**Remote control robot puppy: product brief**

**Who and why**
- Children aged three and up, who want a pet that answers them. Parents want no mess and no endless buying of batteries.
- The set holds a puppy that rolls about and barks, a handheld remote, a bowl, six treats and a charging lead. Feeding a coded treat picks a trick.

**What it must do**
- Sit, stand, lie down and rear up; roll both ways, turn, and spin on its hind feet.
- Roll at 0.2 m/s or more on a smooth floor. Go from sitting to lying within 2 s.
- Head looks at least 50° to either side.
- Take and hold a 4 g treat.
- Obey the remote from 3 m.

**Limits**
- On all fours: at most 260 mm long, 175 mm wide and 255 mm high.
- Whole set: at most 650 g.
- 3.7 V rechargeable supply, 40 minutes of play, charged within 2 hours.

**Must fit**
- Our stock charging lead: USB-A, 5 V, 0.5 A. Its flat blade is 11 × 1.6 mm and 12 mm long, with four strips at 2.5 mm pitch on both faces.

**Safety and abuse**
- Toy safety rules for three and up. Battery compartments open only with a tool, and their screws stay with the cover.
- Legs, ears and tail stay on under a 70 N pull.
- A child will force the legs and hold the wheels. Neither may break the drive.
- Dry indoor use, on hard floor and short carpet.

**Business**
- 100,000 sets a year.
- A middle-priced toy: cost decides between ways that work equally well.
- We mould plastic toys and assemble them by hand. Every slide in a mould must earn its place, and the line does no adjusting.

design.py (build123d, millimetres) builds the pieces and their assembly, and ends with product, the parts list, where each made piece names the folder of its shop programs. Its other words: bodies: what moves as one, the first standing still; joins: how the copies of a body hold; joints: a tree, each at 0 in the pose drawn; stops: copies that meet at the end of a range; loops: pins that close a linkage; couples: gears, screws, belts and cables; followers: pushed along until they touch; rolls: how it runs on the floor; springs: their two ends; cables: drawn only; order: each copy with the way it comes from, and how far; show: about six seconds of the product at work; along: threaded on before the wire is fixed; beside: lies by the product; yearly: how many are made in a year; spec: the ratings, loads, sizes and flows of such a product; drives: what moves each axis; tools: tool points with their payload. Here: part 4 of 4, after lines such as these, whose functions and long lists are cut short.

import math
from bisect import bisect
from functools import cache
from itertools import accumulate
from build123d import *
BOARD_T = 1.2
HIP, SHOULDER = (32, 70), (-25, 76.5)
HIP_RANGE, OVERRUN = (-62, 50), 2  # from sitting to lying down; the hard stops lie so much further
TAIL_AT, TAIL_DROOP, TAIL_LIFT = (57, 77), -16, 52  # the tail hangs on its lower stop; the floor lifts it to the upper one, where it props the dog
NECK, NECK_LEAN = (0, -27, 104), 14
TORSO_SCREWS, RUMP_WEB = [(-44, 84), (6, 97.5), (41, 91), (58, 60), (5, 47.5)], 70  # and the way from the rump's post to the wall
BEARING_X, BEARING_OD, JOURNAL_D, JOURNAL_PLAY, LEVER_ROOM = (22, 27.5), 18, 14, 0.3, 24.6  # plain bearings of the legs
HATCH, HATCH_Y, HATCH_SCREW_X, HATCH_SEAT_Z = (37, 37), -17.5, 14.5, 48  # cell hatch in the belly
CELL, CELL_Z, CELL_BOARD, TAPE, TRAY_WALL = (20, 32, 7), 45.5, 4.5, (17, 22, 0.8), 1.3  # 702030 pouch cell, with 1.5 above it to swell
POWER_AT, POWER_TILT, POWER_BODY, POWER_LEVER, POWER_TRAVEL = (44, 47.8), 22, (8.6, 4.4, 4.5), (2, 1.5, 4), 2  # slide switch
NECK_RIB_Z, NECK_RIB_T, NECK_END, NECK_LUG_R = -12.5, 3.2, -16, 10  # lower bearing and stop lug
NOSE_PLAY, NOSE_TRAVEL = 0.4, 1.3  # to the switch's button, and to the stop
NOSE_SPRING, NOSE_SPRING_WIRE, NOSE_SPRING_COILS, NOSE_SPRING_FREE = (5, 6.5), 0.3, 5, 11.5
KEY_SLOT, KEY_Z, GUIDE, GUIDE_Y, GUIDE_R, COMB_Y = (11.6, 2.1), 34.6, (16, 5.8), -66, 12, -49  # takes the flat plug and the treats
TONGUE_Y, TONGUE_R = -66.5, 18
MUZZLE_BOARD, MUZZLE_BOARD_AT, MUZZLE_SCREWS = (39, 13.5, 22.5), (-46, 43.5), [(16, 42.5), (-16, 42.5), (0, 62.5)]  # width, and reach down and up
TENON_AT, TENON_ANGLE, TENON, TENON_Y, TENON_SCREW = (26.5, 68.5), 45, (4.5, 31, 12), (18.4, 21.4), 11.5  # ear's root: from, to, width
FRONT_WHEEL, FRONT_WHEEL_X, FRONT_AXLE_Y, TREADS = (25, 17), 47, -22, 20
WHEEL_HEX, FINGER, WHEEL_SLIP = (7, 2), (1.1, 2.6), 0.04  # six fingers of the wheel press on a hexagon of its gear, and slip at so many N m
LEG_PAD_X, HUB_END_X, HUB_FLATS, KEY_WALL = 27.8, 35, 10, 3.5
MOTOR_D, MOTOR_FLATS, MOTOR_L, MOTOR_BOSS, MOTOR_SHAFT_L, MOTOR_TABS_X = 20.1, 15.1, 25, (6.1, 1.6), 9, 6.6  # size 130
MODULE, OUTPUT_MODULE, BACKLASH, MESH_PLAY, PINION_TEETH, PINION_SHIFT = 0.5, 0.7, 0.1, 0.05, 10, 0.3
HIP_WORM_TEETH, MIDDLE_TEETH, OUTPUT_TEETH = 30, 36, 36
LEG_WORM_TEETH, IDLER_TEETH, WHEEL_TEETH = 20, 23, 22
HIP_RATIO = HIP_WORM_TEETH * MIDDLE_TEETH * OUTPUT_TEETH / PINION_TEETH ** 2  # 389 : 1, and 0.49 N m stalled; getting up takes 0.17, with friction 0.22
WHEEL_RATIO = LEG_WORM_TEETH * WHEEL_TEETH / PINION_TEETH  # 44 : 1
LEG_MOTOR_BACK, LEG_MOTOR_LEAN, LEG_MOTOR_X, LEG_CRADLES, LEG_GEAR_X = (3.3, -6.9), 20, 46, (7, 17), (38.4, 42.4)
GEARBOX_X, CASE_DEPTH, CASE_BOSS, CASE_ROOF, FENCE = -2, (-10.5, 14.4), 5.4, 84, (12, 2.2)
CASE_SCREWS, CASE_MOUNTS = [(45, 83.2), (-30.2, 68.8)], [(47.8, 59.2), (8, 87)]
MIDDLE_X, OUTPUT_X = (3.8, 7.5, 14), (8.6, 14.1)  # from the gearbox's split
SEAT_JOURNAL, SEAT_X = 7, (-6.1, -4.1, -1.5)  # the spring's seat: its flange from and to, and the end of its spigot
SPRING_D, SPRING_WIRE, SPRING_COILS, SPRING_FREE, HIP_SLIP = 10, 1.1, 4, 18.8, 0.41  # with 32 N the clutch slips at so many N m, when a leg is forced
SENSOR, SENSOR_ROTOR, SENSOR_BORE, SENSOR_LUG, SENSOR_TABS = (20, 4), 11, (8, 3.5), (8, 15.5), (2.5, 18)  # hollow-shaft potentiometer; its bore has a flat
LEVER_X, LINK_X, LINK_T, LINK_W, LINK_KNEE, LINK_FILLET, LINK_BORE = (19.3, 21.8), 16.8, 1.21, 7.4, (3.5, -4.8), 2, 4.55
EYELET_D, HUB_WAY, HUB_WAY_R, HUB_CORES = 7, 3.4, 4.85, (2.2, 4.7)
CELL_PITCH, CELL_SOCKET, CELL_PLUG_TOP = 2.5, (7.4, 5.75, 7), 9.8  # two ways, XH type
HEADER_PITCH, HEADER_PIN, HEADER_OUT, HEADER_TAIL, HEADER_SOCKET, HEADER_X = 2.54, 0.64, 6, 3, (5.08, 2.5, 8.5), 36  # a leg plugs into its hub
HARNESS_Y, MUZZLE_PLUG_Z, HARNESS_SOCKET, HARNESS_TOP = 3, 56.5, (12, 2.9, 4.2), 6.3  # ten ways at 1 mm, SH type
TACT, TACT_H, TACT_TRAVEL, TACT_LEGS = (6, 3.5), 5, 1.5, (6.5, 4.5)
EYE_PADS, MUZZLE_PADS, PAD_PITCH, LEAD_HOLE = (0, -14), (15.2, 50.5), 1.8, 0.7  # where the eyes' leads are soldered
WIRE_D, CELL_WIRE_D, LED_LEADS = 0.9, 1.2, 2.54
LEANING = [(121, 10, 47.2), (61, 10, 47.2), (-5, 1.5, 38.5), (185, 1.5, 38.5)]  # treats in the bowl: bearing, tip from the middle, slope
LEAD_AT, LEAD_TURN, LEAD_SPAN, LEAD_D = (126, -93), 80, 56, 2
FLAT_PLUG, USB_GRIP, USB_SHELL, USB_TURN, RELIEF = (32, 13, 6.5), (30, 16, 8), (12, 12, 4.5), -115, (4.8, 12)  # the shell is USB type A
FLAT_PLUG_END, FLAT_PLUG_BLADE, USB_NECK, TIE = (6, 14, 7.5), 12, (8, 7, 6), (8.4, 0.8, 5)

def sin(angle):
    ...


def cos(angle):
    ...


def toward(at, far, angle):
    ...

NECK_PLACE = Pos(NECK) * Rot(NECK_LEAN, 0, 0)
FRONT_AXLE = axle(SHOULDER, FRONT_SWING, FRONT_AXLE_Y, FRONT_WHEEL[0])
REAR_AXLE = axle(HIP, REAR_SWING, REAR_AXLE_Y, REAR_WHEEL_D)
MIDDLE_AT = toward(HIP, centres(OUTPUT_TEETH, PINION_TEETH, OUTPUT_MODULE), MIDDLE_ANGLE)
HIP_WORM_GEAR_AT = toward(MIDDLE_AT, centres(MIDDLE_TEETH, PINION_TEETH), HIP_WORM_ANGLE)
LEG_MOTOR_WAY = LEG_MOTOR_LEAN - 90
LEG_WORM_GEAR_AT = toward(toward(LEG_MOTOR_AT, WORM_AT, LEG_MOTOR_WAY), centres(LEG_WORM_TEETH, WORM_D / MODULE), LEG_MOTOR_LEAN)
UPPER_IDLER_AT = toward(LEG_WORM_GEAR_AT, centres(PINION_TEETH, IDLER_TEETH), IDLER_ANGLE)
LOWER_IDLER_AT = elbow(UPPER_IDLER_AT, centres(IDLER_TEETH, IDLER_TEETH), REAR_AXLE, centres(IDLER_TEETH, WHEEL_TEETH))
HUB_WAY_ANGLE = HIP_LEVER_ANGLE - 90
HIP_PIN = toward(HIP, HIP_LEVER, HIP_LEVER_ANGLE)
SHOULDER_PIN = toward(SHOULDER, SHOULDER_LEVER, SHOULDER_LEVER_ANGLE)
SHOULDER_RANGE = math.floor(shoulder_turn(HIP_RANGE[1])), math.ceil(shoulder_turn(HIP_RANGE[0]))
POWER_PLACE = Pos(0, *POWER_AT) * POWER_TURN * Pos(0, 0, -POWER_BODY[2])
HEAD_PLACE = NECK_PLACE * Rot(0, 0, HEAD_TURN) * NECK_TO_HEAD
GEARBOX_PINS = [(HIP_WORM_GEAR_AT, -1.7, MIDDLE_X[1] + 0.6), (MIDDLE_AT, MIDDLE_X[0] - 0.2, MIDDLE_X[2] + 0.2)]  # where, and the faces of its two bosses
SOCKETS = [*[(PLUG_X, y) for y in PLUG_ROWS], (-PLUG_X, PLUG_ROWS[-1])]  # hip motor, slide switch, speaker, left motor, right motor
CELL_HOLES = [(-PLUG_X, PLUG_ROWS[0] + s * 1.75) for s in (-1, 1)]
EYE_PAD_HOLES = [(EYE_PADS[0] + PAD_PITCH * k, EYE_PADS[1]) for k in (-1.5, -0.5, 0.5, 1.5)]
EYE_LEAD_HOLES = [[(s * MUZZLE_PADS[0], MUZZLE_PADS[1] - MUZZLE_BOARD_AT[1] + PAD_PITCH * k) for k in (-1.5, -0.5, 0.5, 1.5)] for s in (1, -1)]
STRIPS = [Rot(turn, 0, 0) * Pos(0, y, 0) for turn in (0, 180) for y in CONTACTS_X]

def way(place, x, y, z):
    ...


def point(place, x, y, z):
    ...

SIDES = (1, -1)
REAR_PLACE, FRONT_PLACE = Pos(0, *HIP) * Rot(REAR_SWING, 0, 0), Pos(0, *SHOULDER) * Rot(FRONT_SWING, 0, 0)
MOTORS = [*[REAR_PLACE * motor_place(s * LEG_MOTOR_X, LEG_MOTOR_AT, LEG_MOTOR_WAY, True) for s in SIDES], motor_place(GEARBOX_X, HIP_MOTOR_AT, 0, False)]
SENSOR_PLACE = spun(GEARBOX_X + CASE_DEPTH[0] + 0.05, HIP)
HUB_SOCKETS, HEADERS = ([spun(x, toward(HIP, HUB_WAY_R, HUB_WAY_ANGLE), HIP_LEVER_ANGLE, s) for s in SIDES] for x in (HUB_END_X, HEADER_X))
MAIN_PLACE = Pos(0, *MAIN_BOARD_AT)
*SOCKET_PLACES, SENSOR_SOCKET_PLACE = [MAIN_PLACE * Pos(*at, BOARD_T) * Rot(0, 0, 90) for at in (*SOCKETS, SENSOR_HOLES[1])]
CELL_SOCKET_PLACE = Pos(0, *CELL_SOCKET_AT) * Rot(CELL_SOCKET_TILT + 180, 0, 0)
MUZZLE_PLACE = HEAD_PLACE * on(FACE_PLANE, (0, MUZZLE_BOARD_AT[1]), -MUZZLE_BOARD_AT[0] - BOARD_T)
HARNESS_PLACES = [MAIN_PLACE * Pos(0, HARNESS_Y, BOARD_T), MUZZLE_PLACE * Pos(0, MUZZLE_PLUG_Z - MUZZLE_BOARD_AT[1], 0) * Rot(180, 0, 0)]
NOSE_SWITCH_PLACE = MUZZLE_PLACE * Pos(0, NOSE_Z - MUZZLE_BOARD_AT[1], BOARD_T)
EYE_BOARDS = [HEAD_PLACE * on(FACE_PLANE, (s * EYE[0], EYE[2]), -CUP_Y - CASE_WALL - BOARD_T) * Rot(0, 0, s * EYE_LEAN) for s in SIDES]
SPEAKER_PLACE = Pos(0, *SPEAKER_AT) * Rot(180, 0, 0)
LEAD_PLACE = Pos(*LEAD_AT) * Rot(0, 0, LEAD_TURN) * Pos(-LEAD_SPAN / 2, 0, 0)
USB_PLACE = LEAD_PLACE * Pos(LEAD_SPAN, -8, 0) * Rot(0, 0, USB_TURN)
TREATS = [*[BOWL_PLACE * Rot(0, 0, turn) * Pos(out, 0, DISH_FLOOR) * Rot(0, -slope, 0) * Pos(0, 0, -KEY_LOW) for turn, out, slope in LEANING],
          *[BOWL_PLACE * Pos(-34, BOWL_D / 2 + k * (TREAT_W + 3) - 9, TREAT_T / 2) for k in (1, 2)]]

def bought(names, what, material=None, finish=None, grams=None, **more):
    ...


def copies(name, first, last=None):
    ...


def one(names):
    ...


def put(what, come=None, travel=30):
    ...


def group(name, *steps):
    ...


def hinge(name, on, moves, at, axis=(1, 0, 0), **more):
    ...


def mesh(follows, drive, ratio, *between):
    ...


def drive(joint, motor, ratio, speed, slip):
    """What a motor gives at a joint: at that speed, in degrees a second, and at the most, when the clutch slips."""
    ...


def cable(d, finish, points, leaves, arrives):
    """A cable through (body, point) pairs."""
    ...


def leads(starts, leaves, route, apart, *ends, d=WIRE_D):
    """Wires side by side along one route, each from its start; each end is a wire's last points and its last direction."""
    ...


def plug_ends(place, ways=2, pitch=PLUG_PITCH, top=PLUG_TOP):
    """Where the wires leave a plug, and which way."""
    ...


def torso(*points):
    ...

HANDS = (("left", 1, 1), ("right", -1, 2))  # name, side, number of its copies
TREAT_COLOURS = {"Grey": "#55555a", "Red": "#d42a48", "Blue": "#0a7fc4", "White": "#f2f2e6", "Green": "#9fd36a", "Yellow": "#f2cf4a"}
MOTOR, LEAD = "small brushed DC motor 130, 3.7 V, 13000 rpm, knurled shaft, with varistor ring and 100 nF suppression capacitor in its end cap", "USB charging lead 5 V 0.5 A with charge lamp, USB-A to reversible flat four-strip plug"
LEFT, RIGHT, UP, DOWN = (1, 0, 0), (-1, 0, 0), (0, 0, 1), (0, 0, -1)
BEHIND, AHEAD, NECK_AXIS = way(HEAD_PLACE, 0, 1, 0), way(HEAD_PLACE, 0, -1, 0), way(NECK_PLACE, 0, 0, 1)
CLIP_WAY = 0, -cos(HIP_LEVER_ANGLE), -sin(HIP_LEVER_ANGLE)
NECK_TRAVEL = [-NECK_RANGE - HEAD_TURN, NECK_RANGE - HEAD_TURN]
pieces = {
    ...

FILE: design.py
    **bought("USB grip", LEAD, "PC", "#3a332c plastic", 5), **bought("USB shell", LEAD, "steel", "nickel", 1.5), **bought("Lead tie", "twist tie", "PVC", "#2a2826 plastic", 0.2),
}

bodies = {
    "torso": ["Torso left-1"],
    # The output gear moves with the hips, and a wheel with its gear, until their clutch slips
    "hips": [*one("Cross shaft, Spring seat, Hip sensor rotor, Clutch spring, Clutch dog, Output gear, Rear inner left, Rear outer left, Rear inner right, Rear outer right"),
             *copies("Shaft clip", 2), *copies("Hip hub", 2), *copies("Hub screw", 3, 4), "Link screw-1", "Link screw-3", *copies("Rear leg screw", 4),
             *copies("Gear pin", 4), *copies("Idler pin", 2), *copies("Rear axle", 2), *copies("Motor", 2), *copies("Hub socket", 2), *copies("Leg header", 2)],
    "tail": one("Tail left, Tail right"), "middle gear": ["Middle gear-1"], "hip worm gear": ["Hip worm gear-1"], "hip rotor": ["Motor shaft-3", "Worm-3"],
    "head": [*one("Face shell, Head back, Neck, Neck ring, Ear left, Ear right, Light ring left, Light ring right, Lens left, Lens right, Eye cup left, Eye cup right, Mouth guide, Tongue, Muzzle board, Nose switch, Nose spring"),
             *copies("Head screw", 4), *copies("Ear screw", 2), *copies("Eye board", 2), *copies("Lamp tube", 2), *copies("Eye lamp", 2), *copies("Eye screw", 4),
             *copies("Muzzle screw", len(MUZZLE_SCREWS)), *copies("Mouth contact", 4), "Harness socket-2", "Harness plug-2"],
    "nose": ["Nose-1"], "nose button": ["Nose switch button-1"], "power lever": one("Power lever, Power slider"),
}
joints = [
    hinge("hips", "torso", "hips", (0, *HIP), range=HIP_RANGE),
    hinge("middle gear", "torso", "middle gear", (0, *MIDDLE_AT)),
    hinge("hip worm gear", "torso", "hip worm gear", (0, *HIP_WORM_GEAR_AT)),
    hinge("hip rotor", "torso", "hip rotor", MOTORS[2].position, way(MOTORS[2], 0, 0, 1)),
    hinge("tail", "torso", "tail", (0, *TAIL_AT), range=[0, TAIL_LIFT], holds_by="load"),
    hinge("neck", "torso", "head", NECK, NECK_AXIS, range=NECK_TRAVEL, holds_by=["Neck ring-1", "Torso left-1"]),
    *[{"name": name, "type": "slide", "on": "head", "moves": name, "at": NOSE_SWITCH_PLACE.position, "axis": BEHIND, "range": [0, travel]} for name, travel in (("nose", NOSE_TRAVEL), ("nose button", TACT_TRAVEL))],
    {"name": "power", "type": "slide", "on": "torso", "moves": "power lever", "at": POWER_PLACE.position, "axis": LEFT, "range": [0, POWER_TRAVEL]},
]
couples = [
    mesh("middle gear", "hips", -OUTPUT_TEETH / PINION_TEETH, "Middle gear-1", "Output gear-1"),
    mesh("hip worm gear", "middle gear", -MIDDLE_TEETH / PINION_TEETH, "Hip worm gear-1", "Middle gear-1"),
    mesh("hip rotor", "hip worm gear", -HIP_WORM_TEETH, "Worm-3", "Hip worm gear-1"),
]
joins = [
    ["Tail left-1", "Tail right-1", "glue"], ["Tongue-1", "Mouth guide-1", "glue"], ["Cell tape-1", "Cell cover-1", "glue"], ["Cell-1", "Cell tape-1", "glue"], ["Nose switch-1", "Muzzle board-1", "solder"],
    ["Harness socket-1", "Main board-1", "solder"], ["Harness socket-2", "Muzzle board-1", "solder"],
    *[[socket, "Main board-1", "solder"] for socket in copies("Socket", len(SOCKETS))],
    *[[f"Harness plug-{k}", f"Harness socket-{k}", "press"] for k in (1, 2)],  # plugs hold by their contacts and a detent
    *[[f"Plug-{k}", f"Socket-{k}", "press"] for k in range(1, len(SOCKETS) + 1)],
    ["Sensor socket-1", "Main board-1", "solder"], ["Sensor plug-1", "Sensor socket-1", "press"], ["Cell plug-1", "Cell socket-1", "press"], ["Power slider-1", "Power lever-1", "press"],
    *[[part, "Cross shaft-1", "press"] for part in (*one("Clutch dog, Spring seat"), *copies("Hip hub", 2))],
    *[[pin, "Gearbox right-1", "press"] for pin in copies("Gearbox pin", len(GEARBOX_PINS))],
    *[[f"Worm-{k}", f"Motor shaft-{k}", "press"] for k in (1, 2, 3)],
    *[[wire, "Muzzle board-1", "solder"] for wire in copies("Mouth contact", 4)],
    *[[part, "Remote board-1", "solder"] for part in one("Remote LED, Plus contact, Minus contact")],
    *[[f"Treat key-{k}", f"{colour} treat-1", "glue"] for k, colour in enumerate(TREAT_COLOURS, 1)],
    ["USB shell-1", "USB grip-1", "press"], *[[strip, "Flat plug-1", "glue"] for strip in copies("Flat plug strip", len(STRIPS))],  # moulded in by the lead's maker
]
for k, colour in enumerate(list(TREAT_COLOURS)[:len(LEANING)], 1):  # these treats only lean in the bowl
    bodies[f"treat {k}"] = [f"{colour} treat-1", f"Treat key-{k}"]
    joints += [{"name": f"treat {k}", "type": "slide", "on": "torso", "moves": f"treat {k}", "at": TREATS[k - 1].position, "axis": UP, "range": [0, 40], "loose": True}]
loops, legs = [], []
for hand, side, k in HANDS:
    at = lambda place, centre, x: point(place, side * x, *centre)
    outside, inside, upper, lower = (side, 0, 0), (-side, 0, 0), f"Idler-{2 * k - 1}", f"Idler-{2 * k}"
    pins = [*copies("Gear pin", 2 * k - 1, 2 * k), f"Idler pin-{k}", f"Rear axle-{k}"]
    bodies |= {
        f"{hand} front leg": [*one(f"Front inner {hand}, Front outer {hand}"), f"Shoulder hub-{k}", f"Hub screw-{k}", f"Link screw-{2 * k}", f"Front axle-{k}", *copies("Front leg screw", 2 * k - 1, 2 * k)],
        f"{hand} link": [f"Link-{k}"], f"{hand} front wheel": [f"Front wheel-{k}"], f"{hand} wheel": [f"Wheel gear-{k}", f"Rear wheel-{k}", f"Tyre-{k}"],
        f"{hand} lower idler": [lower], f"{hand} upper idler": [upper], f"{hand} worm gear": [f"Leg worm gear-{k}"], f"{hand} rotor": [f"Motor shaft-{k}", f"Worm-{k}"]}
    joints += [
        hinge(f"{hand} shoulder", "torso", f"{hand} front leg", (side * BEARING_X[0], *SHOULDER), range=SHOULDER_RANGE),
        hinge(f"{hand} link", "hips", f"{hand} link", (side * LINK_X, *HIP_PIN)),
        hinge(f"{hand} front wheel", f"{hand} front leg", f"{hand} front wheel", at(FRONT_PLACE, FRONT_AXLE, FRONT_WHEEL_X)),
        *[hinge(f"{hand} {name}", "hips", f"{hand} {name}", at(REAR_PLACE, centre, LEG_GEAR_X[1]))
          for name, centre in (("wheel", REAR_AXLE), ("lower idler", LOWER_IDLER_AT), ("upper idler", UPPER_IDLER_AT), ("worm gear", LEG_WORM_GEAR_AT))],
        hinge(f"{hand} rotor", "hips", f"{hand} rotor", MOTORS[k - 1].position, way(MOTORS[k - 1], 0, 0, 1))]
    loops += [{"between": [f"{hand} link", f"{hand} front leg"], "at": [side * LINK_X, *SHOULDER_PIN], "axis": LEFT}]
    couples += [
        mesh(f"{hand} lower idler", f"{hand} wheel", -WHEEL_TEETH / IDLER_TEETH, lower, f"Wheel gear-{k}"),
        mesh(f"{hand} upper idler", f"{hand} lower idler", -1, upper, lower),
        mesh(f"{hand} worm gear", f"{hand} upper idler", -IDLER_TEETH / PINION_TEETH, f"Leg worm gear-{k}", upper),
        mesh(f"{hand} rotor", f"{hand} worm gear", -LEG_WORM_TEETH, f"Worm-{k}", f"Leg worm gear-{k}")]
    joins += [*[[pin, f"Rear inner {hand}-1", "press"] for pin in pins], [f"Front axle-{k}", f"Front inner {hand}-1", "press"],
              [f"Tyre-{k}", f"Rear wheel-{k}", "press"], [f"Rear wheel-{k}", f"Wheel gear-{k}", "press"], [f"Eye lamp-{k}", f"Eye board-{k}", "solder"],
              [f"Hub socket-{k}", f"Hip hub-{k}", "press"], [f"Leg header-{k}", f"Rear inner {hand}-1", "glue"]]
    legs += [
        group(f"{hand} crank", put([f"Link-{k}"]), put([f"Hip hub-{k}", f"Shoulder hub-{k}"], outside), put(copies("Link screw", 2 * k - 1, 2 * k), inside),
              put([f"Hub socket-{k}"], (0, cos(HUB_WAY_ANGLE), sin(HUB_WAY_ANGLE)), 10)),
        group(f"{hand} eye board", put([f"Eye board-{k}"]), put([f"Lamp tube-{k}"], AHEAD), put([f"Eye lamp-{k}"], AHEAD)),
        group(f"{hand} front leg", put(f"Front inner {hand}"), put([f"Front axle-{k}"], outside), put([f"Front wheel-{k}"], outside),
              put(f"Front outer {hand}", outside), put(copies("Front leg screw", 2 * k - 1, 2 * k), inside)),
        group(f"{hand} wheel", put([f"Rear wheel-{k}"]), put([f"Tyre-{k}"], outside), put([f"Wheel gear-{k}"], inside)),
        group(f"{hand} rear leg", put(f"Rear inner {hand}"), put(pins, outside), put([upper], outside), put([lower], outside), put([f"Leg worm gear-{k}"], outside),
              put(f"@{hand} wheel", outside), put(f"@motor {k}", outside), put([f"Leg header-{k}"], outside), put(f"Rear outer {hand}", outside), put(copies("Rear leg screw", 2 * k - 1, 2 * k), inside))]

# Worms, gears, pins, the links' eyes and the hubs' journals get silicone grease as they go in
order = [
    *[group(f"motor {k}", put([f"Motor-{k}", f"Motor shaft-{k}"]), put([f"Worm-{k}"], way(place, 0, 0, 1))) for k, place in enumerate(MOTORS, 1)],
    *legs,
    group("clutch", put("Cross shaft"), put("Spring seat", RIGHT, 40), put(["Shaft clip-2"], CLIP_WAY), *[put(name, LEFT, 40) for name in ("Clutch spring", "Output gear", "Clutch dog")], put(["Shaft clip-1"], CLIP_WAY)),
    group("gearbox", put("Gearbox right"), put(copies("Gearbox pin", 2), LEFT), put("Hip sensor, Hip sensor rotor", LEFT),
          put("@motor 3", LEFT), put("Hip worm gear", LEFT), put("Middle gear", LEFT), put("@clutch", LEFT, 55),
          put("Gearbox left", LEFT), put(copies("Gearbox screw", len(CASE_SCREWS)), RIGHT)),
    group("main board", put("Main board"), put([*copies("Socket", len(SOCKETS)), *one("Sensor socket, Harness socket")], UP),
          put([*copies("Plug", len(SOCKETS)), *one("Sensor plug, Harness plug")], UP)),  # the leads are plugged in just before the board is slid home
    group("mouth", put("Mouth guide"), put("Tongue", AHEAD)),
    group("muzzle", put("Muzzle board"), put("Nose switch, Nose switch button", AHEAD), put(["Harness socket-2"], BEHIND), put("@mouth", AHEAD),
          put(copies("Mouth contact", 4), AHEAD), put(["Harness plug-2"], BEHIND)),  # the guide holds the contacts while they are soldered
    group("back of head", put("Head back"), *[put(f"Ear {hand}", way(HEAD_PLACE, side * cos(TENON_ANGLE), 0, sin(TENON_ANGLE)), 40) for hand, side, _ in HANDS], put(copies("Ear screw", 2), AHEAD)),
    group("head", put("Face shell"), *[put(f"{name} left, {name} right", BEHIND, 60) for name in ("Light ring", "Lens", "Eye cup")], *[put(f"@{hand} eye board", BEHIND) for hand, _, _ in HANDS], put(copies("Eye screw", 4), BEHIND),
          put("Nose", BEHIND, 80), put("Nose spring", BEHIND, 80), put("@muzzle", BEHIND, 80), put(copies("Muzzle screw", len(MUZZLE_SCREWS)), BEHIND, 60),
          put("Neck", BEHIND, 50), put("@back of head", BEHIND, 40), put(copies("Head screw", 4), BEHIND, 40), put("Collar", -NECK_AXIS), put("Neck ring", -NECK_AXIS)),
    group("tail", put("Tail left"), put("Tail right", RIGHT)), group("cell", put("Cell cover"), put("Cell tape", UP), put("Cell", UP)),
    group("switch", put("Power switch, Power lever"), put("Power slider", way(POWER_PLACE, 0, 0, 1))),
    put("Torso left"), put("@left crank", RIGHT, 40), put("@gearbox", RIGHT, 40), put(copies("Mount screw", 2), RIGHT), put("@tail", RIGHT),
    put("Speaker", RIGHT), put("@switch", RIGHT), put("Cell socket", RIGHT), put("@main board", RIGHT), put("@head", RIGHT, 120),
    # The right shell meets the hubs' ends first, 13 before it shuts, and they lead it on. Each rear leg plugs into its hub as it is keyed on.
    put("@right crank", RIGHT), put("Torso right", RIGHT, 40), put(copies("Torso screw", len(TORSO_SCREWS)), RIGHT, 40),
    *[put(f"@{hand} {end} leg", (side, 0, 0)) for hand, side, _ in HANDS for end in ("front", "rear")],
    put(["Hub screw-1", "Hub screw-3"], LEFT), put(["Hub screw-2", "Hub screw-4"], RIGHT), put("Cell plug", way(CELL_SOCKET_PLACE, 0, 0, 1), 20), put("@cell", DOWN), put(copies("Cover screw", 2), DOWN),
    group("remote board", put("Remote board"), put("Remote LED", DOWN)),
    group("remote", put("Remote bottom"), put("Bridge contact, Plus contact, Minus contact", DOWN), put("@remote board", UP), put("Key mat", UP), put("Remote top", UP),
          put(copies("Remote screw", 2), DOWN), put(copies("AAA cell", 2), DOWN), put("Remote door", DOWN), put(copies("Door screw", 2), DOWN)),
    put("@remote", UP), put("Bowl", UP),

    *[step for k, (colour, place) in enumerate(zip(TREAT_COLOURS, TREATS), 1) for step in (
        group(f"treat {k}", put(f"{colour} treat"), put([f"Treat key-{k}"], way(place, -1, 0, 0))), put(f"@treat {k}", UP, 60))],
    put(["Flat plug-1", *copies("Flat plug strip", len(STRIPS))], UP), put("USB grip, USB shell", UP), put("Lead tie", UP),
]

# Supply: the cell, 3.7 V, through its protection board, the 3 A plug behind the hatch, and the P-channel switch that the slide switch opens and shuts, which cuts all drives.
# The controller runs either the hips or the wheels. The most is 2.6 A, for a moment, when both wheel motors start at once; running, they take 0.9 A.
# Each motor (1.5 A at its start) carries its own suppression, and hangs on a DRV8837 bridge (1.8 A) by a 2 A plug, behind a resettable 0.5 A fuse of its own that trips within seconds if it is stalled or its clutch keeps slipping.
# The legs' wires end in a socket in each hip hub, and a pin header in each leg (3 A). The speaker hangs on the voice chip, which holds 170 s of sound.
# Logic: 3.4 V, 0.15 A behind a diode and a reservoir, for controller (from 2.4 V), bridges' logic and head; a second diode, of silicon, feeds it from the charging lead.
# The hips' potentiometer tells the controller every pose, also after the clutch has slipped; it and the slide switch each have a plug of their own.
# Charging: 5 V, 0.5 A from the outer two mouth contacts up to the main board's charger, set to 0.25 A. The inner two read a treat's resistor.
# The controller reads the charger's state and the lead's 5 V: it locks the drives while the lead is in, and the eyes show red, then blue when the cell is full.
# The ten-core harness in the neck carries supply, ground, charging, red, blue, infrared out and in, nose and treat code to the muzzle board; four cores go on to each eye.
# The remote runs on two AAA cells, 3 V, 30 mA.


def leg_leads(side, route):
    """From the main board over the gearbox, and in a slack loop behind it to the hub's socket; then, in the leg, from the header to the motor."""
    k, across = side < 0, way(HUB_SOCKETS[0], 1, 0, 0)
    in_hub = lambda s, *points: [("hips", Vector(side * x, *toward(HIP, HUB_WAY_R + out, HUB_WAY_ANGLE)) + across * s * apart) for x, out, apart in points]
    tail = HUB_END_X - HEADER_SOCKET[2] - HEADER_TAIL
    ends = [(torso((side * (17 + s * WIRE_D / 2), 46.5, 64 + s)) + in_hub(s, (17, 2.4, 0.6), (LEVER_X[0] + 1, 0.3, 0.8), (tail, 0, HEADER_PITCH / 2)), (side, 0, 0)) for s in SIDES]
    wires = leads(*plug_ends(SOCKET_PLACES[3 + k]), torso(*[(side * x, y, z) for x, y, z in route]), (side * WIRE_D, 0, 0), *ends)
    for s, colour, bend in ((1, "red", [(44.5, 6, 2), (46, 7.2, 1)]), (-1, "black", [(43, 2.5, -4.3), (44, -2.5, -4), (45.6, -4.9, -3.6)])):
        tab = (LEG_MOTOR_X, *toward(toward(LEG_MOTOR_BACK, -3, LEG_MOTOR_WAY), s * MOTOR_TABS_X, LEG_MOTOR_LEAN))
        points = [point(HEADERS[k], s * HEADER_PITCH / 2, 0, HEADER_PITCH + HEADER_TAIL), *[point(REAR_PLACE, side * x, y, z) for x, y, z in (*bend, tab)]]
        wires.append(cable(WIRE_D, f"{colour} pvc", [("hips", p) for p in points], (side, 0, 0), way(MOTORS[0], 0, 0, 1)))
    return wires


def eye_leads(side):
    """Four cores side by side, from the muzzle board's holes to an eye board's."""
    cores = []
    for k, colour in enumerate(("red", "orange", "blue", "white")):
        start, end = point(MUZZLE_PLACE, *EYE_LEAD_HOLES[side < 0][k], 0), point(EYE_BOARDS[side < 0], *EYE_PAD_HOLES[k], 0)
        route = [point(HEAD_PLACE, side * x, y + WIRE_D * k * spread, z + WIRE_D * k) for x, y, z, spread in ((MUZZLE_PADS[0], -14, 50, 0), (22, 0, 52, 1))]
        cores.append(cable(LEAD_HOLE, f"{colour} pvc", [("head", p) for p in (start, *route, end + BEHIND * (5 + k), end)], BEHIND, AHEAD))
    return cores


def over_gearbox(x):
    """The way along the gearbox's roof, inside its fence, and down behind it."""
    return [(x, 8, 90.4), (x, 22, 87.2), (x, 37, 86.9), (x, 44, 84.5), (x, 50.4, 77), (x, 51, 67)]


HIP_TABS = [point(MOTORS[2], s * MOTOR_TABS_X, 0, -MOTOR_L - 3) for s in SIDES]
SENSOR_ENDS = [point(SENSOR_PLACE, k * SENSOR_TABS[0], SENSOR_TABS[1] - 0.8, 1.2) for k in (1, 0, -1)]
CELL_ENDS = [Vector(x, HATCH_Y - CELL[1] / 2 + 1.5, CELL_Z + CELL[2] - 0.5) for x in (-5, -7.5)]
CELL_PINS = [point(CELL_SOCKET_PLACE, s * CELL_PITCH / 2, 0, -BOARD_T - 0.8) for s in SIDES]
ACROSS = WIRE_D, 0, 0
cables = [
    *leg_leads(1, [(11.3, -8, 89), *over_gearbox(11.3)[:-1], (14, 50.8, 68)]), *leg_leads(-1, [(9, -8, 89), *over_gearbox(7)[:-1], (13, 50.8, 68)]),
    *leads(*plug_ends(SOCKET_PLACES[0]), torso((11.5, -38.4, 86), (11, -40.8, 81), (10.5, -45.5, 78.6), (10, -49.3, 75.6), (9, -46, 71.5)), ACROSS,
           (torso((6.5, -35, 65.6), HIP_TABS[0]), (0, 1, 0)), (torso((0, -38, 66.6), (-8, -33.5, 63.8), HIP_TABS[1]), (0, 1, 0))),
    *leads(*plug_ends(SOCKET_PLACES[1]), torso((10, -25.5, 86.4), (7.6, -15, 87.5), *over_gearbox(7.5), (7.5, 51.4, 58.5), (7.3, 47.5, 55.9)), ACROSS,
           *[(torso(point(POWER_PLACE, x + 2.4, y, -3.3), point(POWER_PLACE, x + 0.3, 0, -2.8)), RIGHT) for x, y in ((2, 0), (0, 1))]),
    *leads(*plug_ends(SOCKET_PLACES[2]), torso((10, -17.5, 87.4), *over_gearbox(9.4), (9.4, 51.4, 58.5), (9.6, 47, 55.9), (9.8, 42.5, 55), (8, 38, 52.9)), ACROSS,
           *[(torso(point(SPEAKER_PLACE, x + 2.5, -11.4, -4.8), point(SPEAKER_PLACE, x, -9.6, -3.7)), (-1, -0.5, -0.5)) for x in (1.5, -1.5)]),
    *leads(*plug_ends(SENSOR_SOCKET_PLACE, 3), torso((-11.5, -18, 87.6), (-10.6, -6, 89), (-10, 8, 89.6), (-9.8, 22, 87.6)), ACROSS,
           *[(torso(end + Vector(1.6, -1.8, 0.4), end), (-1, 0.6, 0)) for end in SENSOR_ENDS]),
    *leads([point(MAIN_PLACE, *at, 0) for at in CELL_HOLES], DOWN, torso((-10, -39, 70.5)), (0, -CELL_WIRE_D, 0),
           *[(torso(pin + Vector(-2, -1.4 - up, 3 + up), pin), way(CELL_SOCKET_PLACE, 0, 0, 1)) for pin, up in zip(CELL_PINS, (1.2, 0))], d=CELL_WIRE_D),
    *leads(*plug_ends(CELL_SOCKET_PLACE, 2, CELL_PITCH, CELL_PLUG_TOP), torso((2.5, -33.6, 53.6), (7, -31, 57), (0, -30.5, 60.5), (-6.5, -31.5, 57.5)), (0, -CELL_WIRE_D, 0),  # slack, for the cell to come out
           *[(torso(end), DOWN) for end in CELL_ENDS], d=CELL_WIRE_D),
    cable(3, "grey pvc", [("torso", point(HARNESS_PLACES[0], 0, 0, HARNESS_TOP)), ("torso", point(NECK_PLACE, 0, 0, NECK_END)), ("head", point(NECK_PLACE, 0, 0, 18)),
                          ("head", point(HEAD_PLACE, 0, -14, 47)), ("head", point(HARNESS_PLACES[1], 0, 0, HARNESS_TOP))], UP, AHEAD),
    *eye_leads(1), *eye_leads(-1),
    cable(LEAD_D, "black pvc", [*[("torso", point(LEAD_PLACE, x, y, z)) for x, y, z in (  # coiled in a figure of eight, as it is packed
        (0, 0, FLAT_PLUG_END[2] / 2), (14, -2.5, 1.1), (28, 0, 2.1), (43, 7, 1.1), (50, 0, 1.1), (43, -7, 1.1), (28, 0, 4.2), (15, 7, 1.1), (8, 1.5, 5), (15, -6, 3.6), (28, 0, 6.3), (47, 1, 4.2))],
        ("torso", point(USB_PLACE, 0, 0, USB_GRIP[2] / 2))], way(LEAD_PLACE, 1, 0, 0), way(USB_PLACE, 1, 0, 0)),
]

product = {
    "name": "Remote-control robot puppy",
    "yearly": 100000,
    "pieces": pieces, "bodies": bodies, "joins": joins, "joints": joints, "couples": couples, "loops": loops, "cables": cables, "order": order,
    "stops": [{"joint": "neck", "at": end, "between": ["Neck-1", half]} for end, half in zip(NECK_TRAVEL, ("Torso right-1", "Torso left-1"))]
             + [{"joint": "tail", "at": end, "between": one("Tail left, Torso left")} for end in (0, TAIL_LIFT)] + [{"joint": "nose", "at": NOSE_TRAVEL, "between": one("Nose, Mouth guide")}],
    "followers": [{"joint": "nose button", "between": ["Nose switch button-1", "Nose-1"], "toward": -1}],
    "springs": [{"copy": "Clutch spring-1", "from": ["hips", [GEARBOX_X + SEAT_X[1], *HIP]], "to": ["hips", [GEARBOX_X + OUTPUT_X[0], *HIP]]},
                {"copy": "Nose spring-1", "from": ["head", point(NOSE_SWITCH_PLACE, 0, 0, TACT[1])], "to": ["nose", point(NOSE_SWITCH_PLACE, 0, 0, TACT[1] + NOSE_SPRING[1])]}],
    "drives": [drive("hips", 3, HIP_RATIO, 90, HIP_SLIP), *[drive(f"{hand} wheel", k, WHEEL_RATIO, 1200, WHEEL_SLIP) for hand, _, k in HANDS]],
    "tools": [{"on": "Tongue-1", "at": point(HEAD_PLACE, 0, TONGUE_Y, KEY_Z), "payload_kg": 0.004}],  # a treat
    "rolls": {"along": [0, -1, 0], "wheels": [[f"{hand} {wheel}", f"{copy}-{k}"] for hand, _, k in HANDS for wheel, copy in (("wheel", "Tyre"), ("front wheel", "Front wheel"))]},
    "beside": [*one("Remote bottom, Bowl, Green treat, Yellow treat"), *copies("Treat key", 5, 6)],
    # As the hips close, the dog tips back and sits on heels and tail. As they open, it rises on rear wheels and tail, and at +10 stands 57 degrees up, where it spins.
    # At +35 it drops onto all fours, and at the end it lies down. To turn on all fours it first draws its legs in to -45, which halves the wheelbase and unloads the front wheels.
    "show": [{"light": True, "seconds": 0.5}, {"move": {"roll": 40}, "seconds": 1}, {"move": {"hips": HIP_RANGE[0], "tail": TAIL_LIFT}, "seconds": 1.3},
             {"move": {"hips": 10}, "seconds": 1}, {"move": {"hips": HIP_RANGE[1], "tail": 0}, "seconds": 1}, {"move": {"hips": 0, "roll": 0}, "seconds": 1.2}],
    "spec": {"grams": 544, "volts": 3.7, "run_hours": 0.67},
}
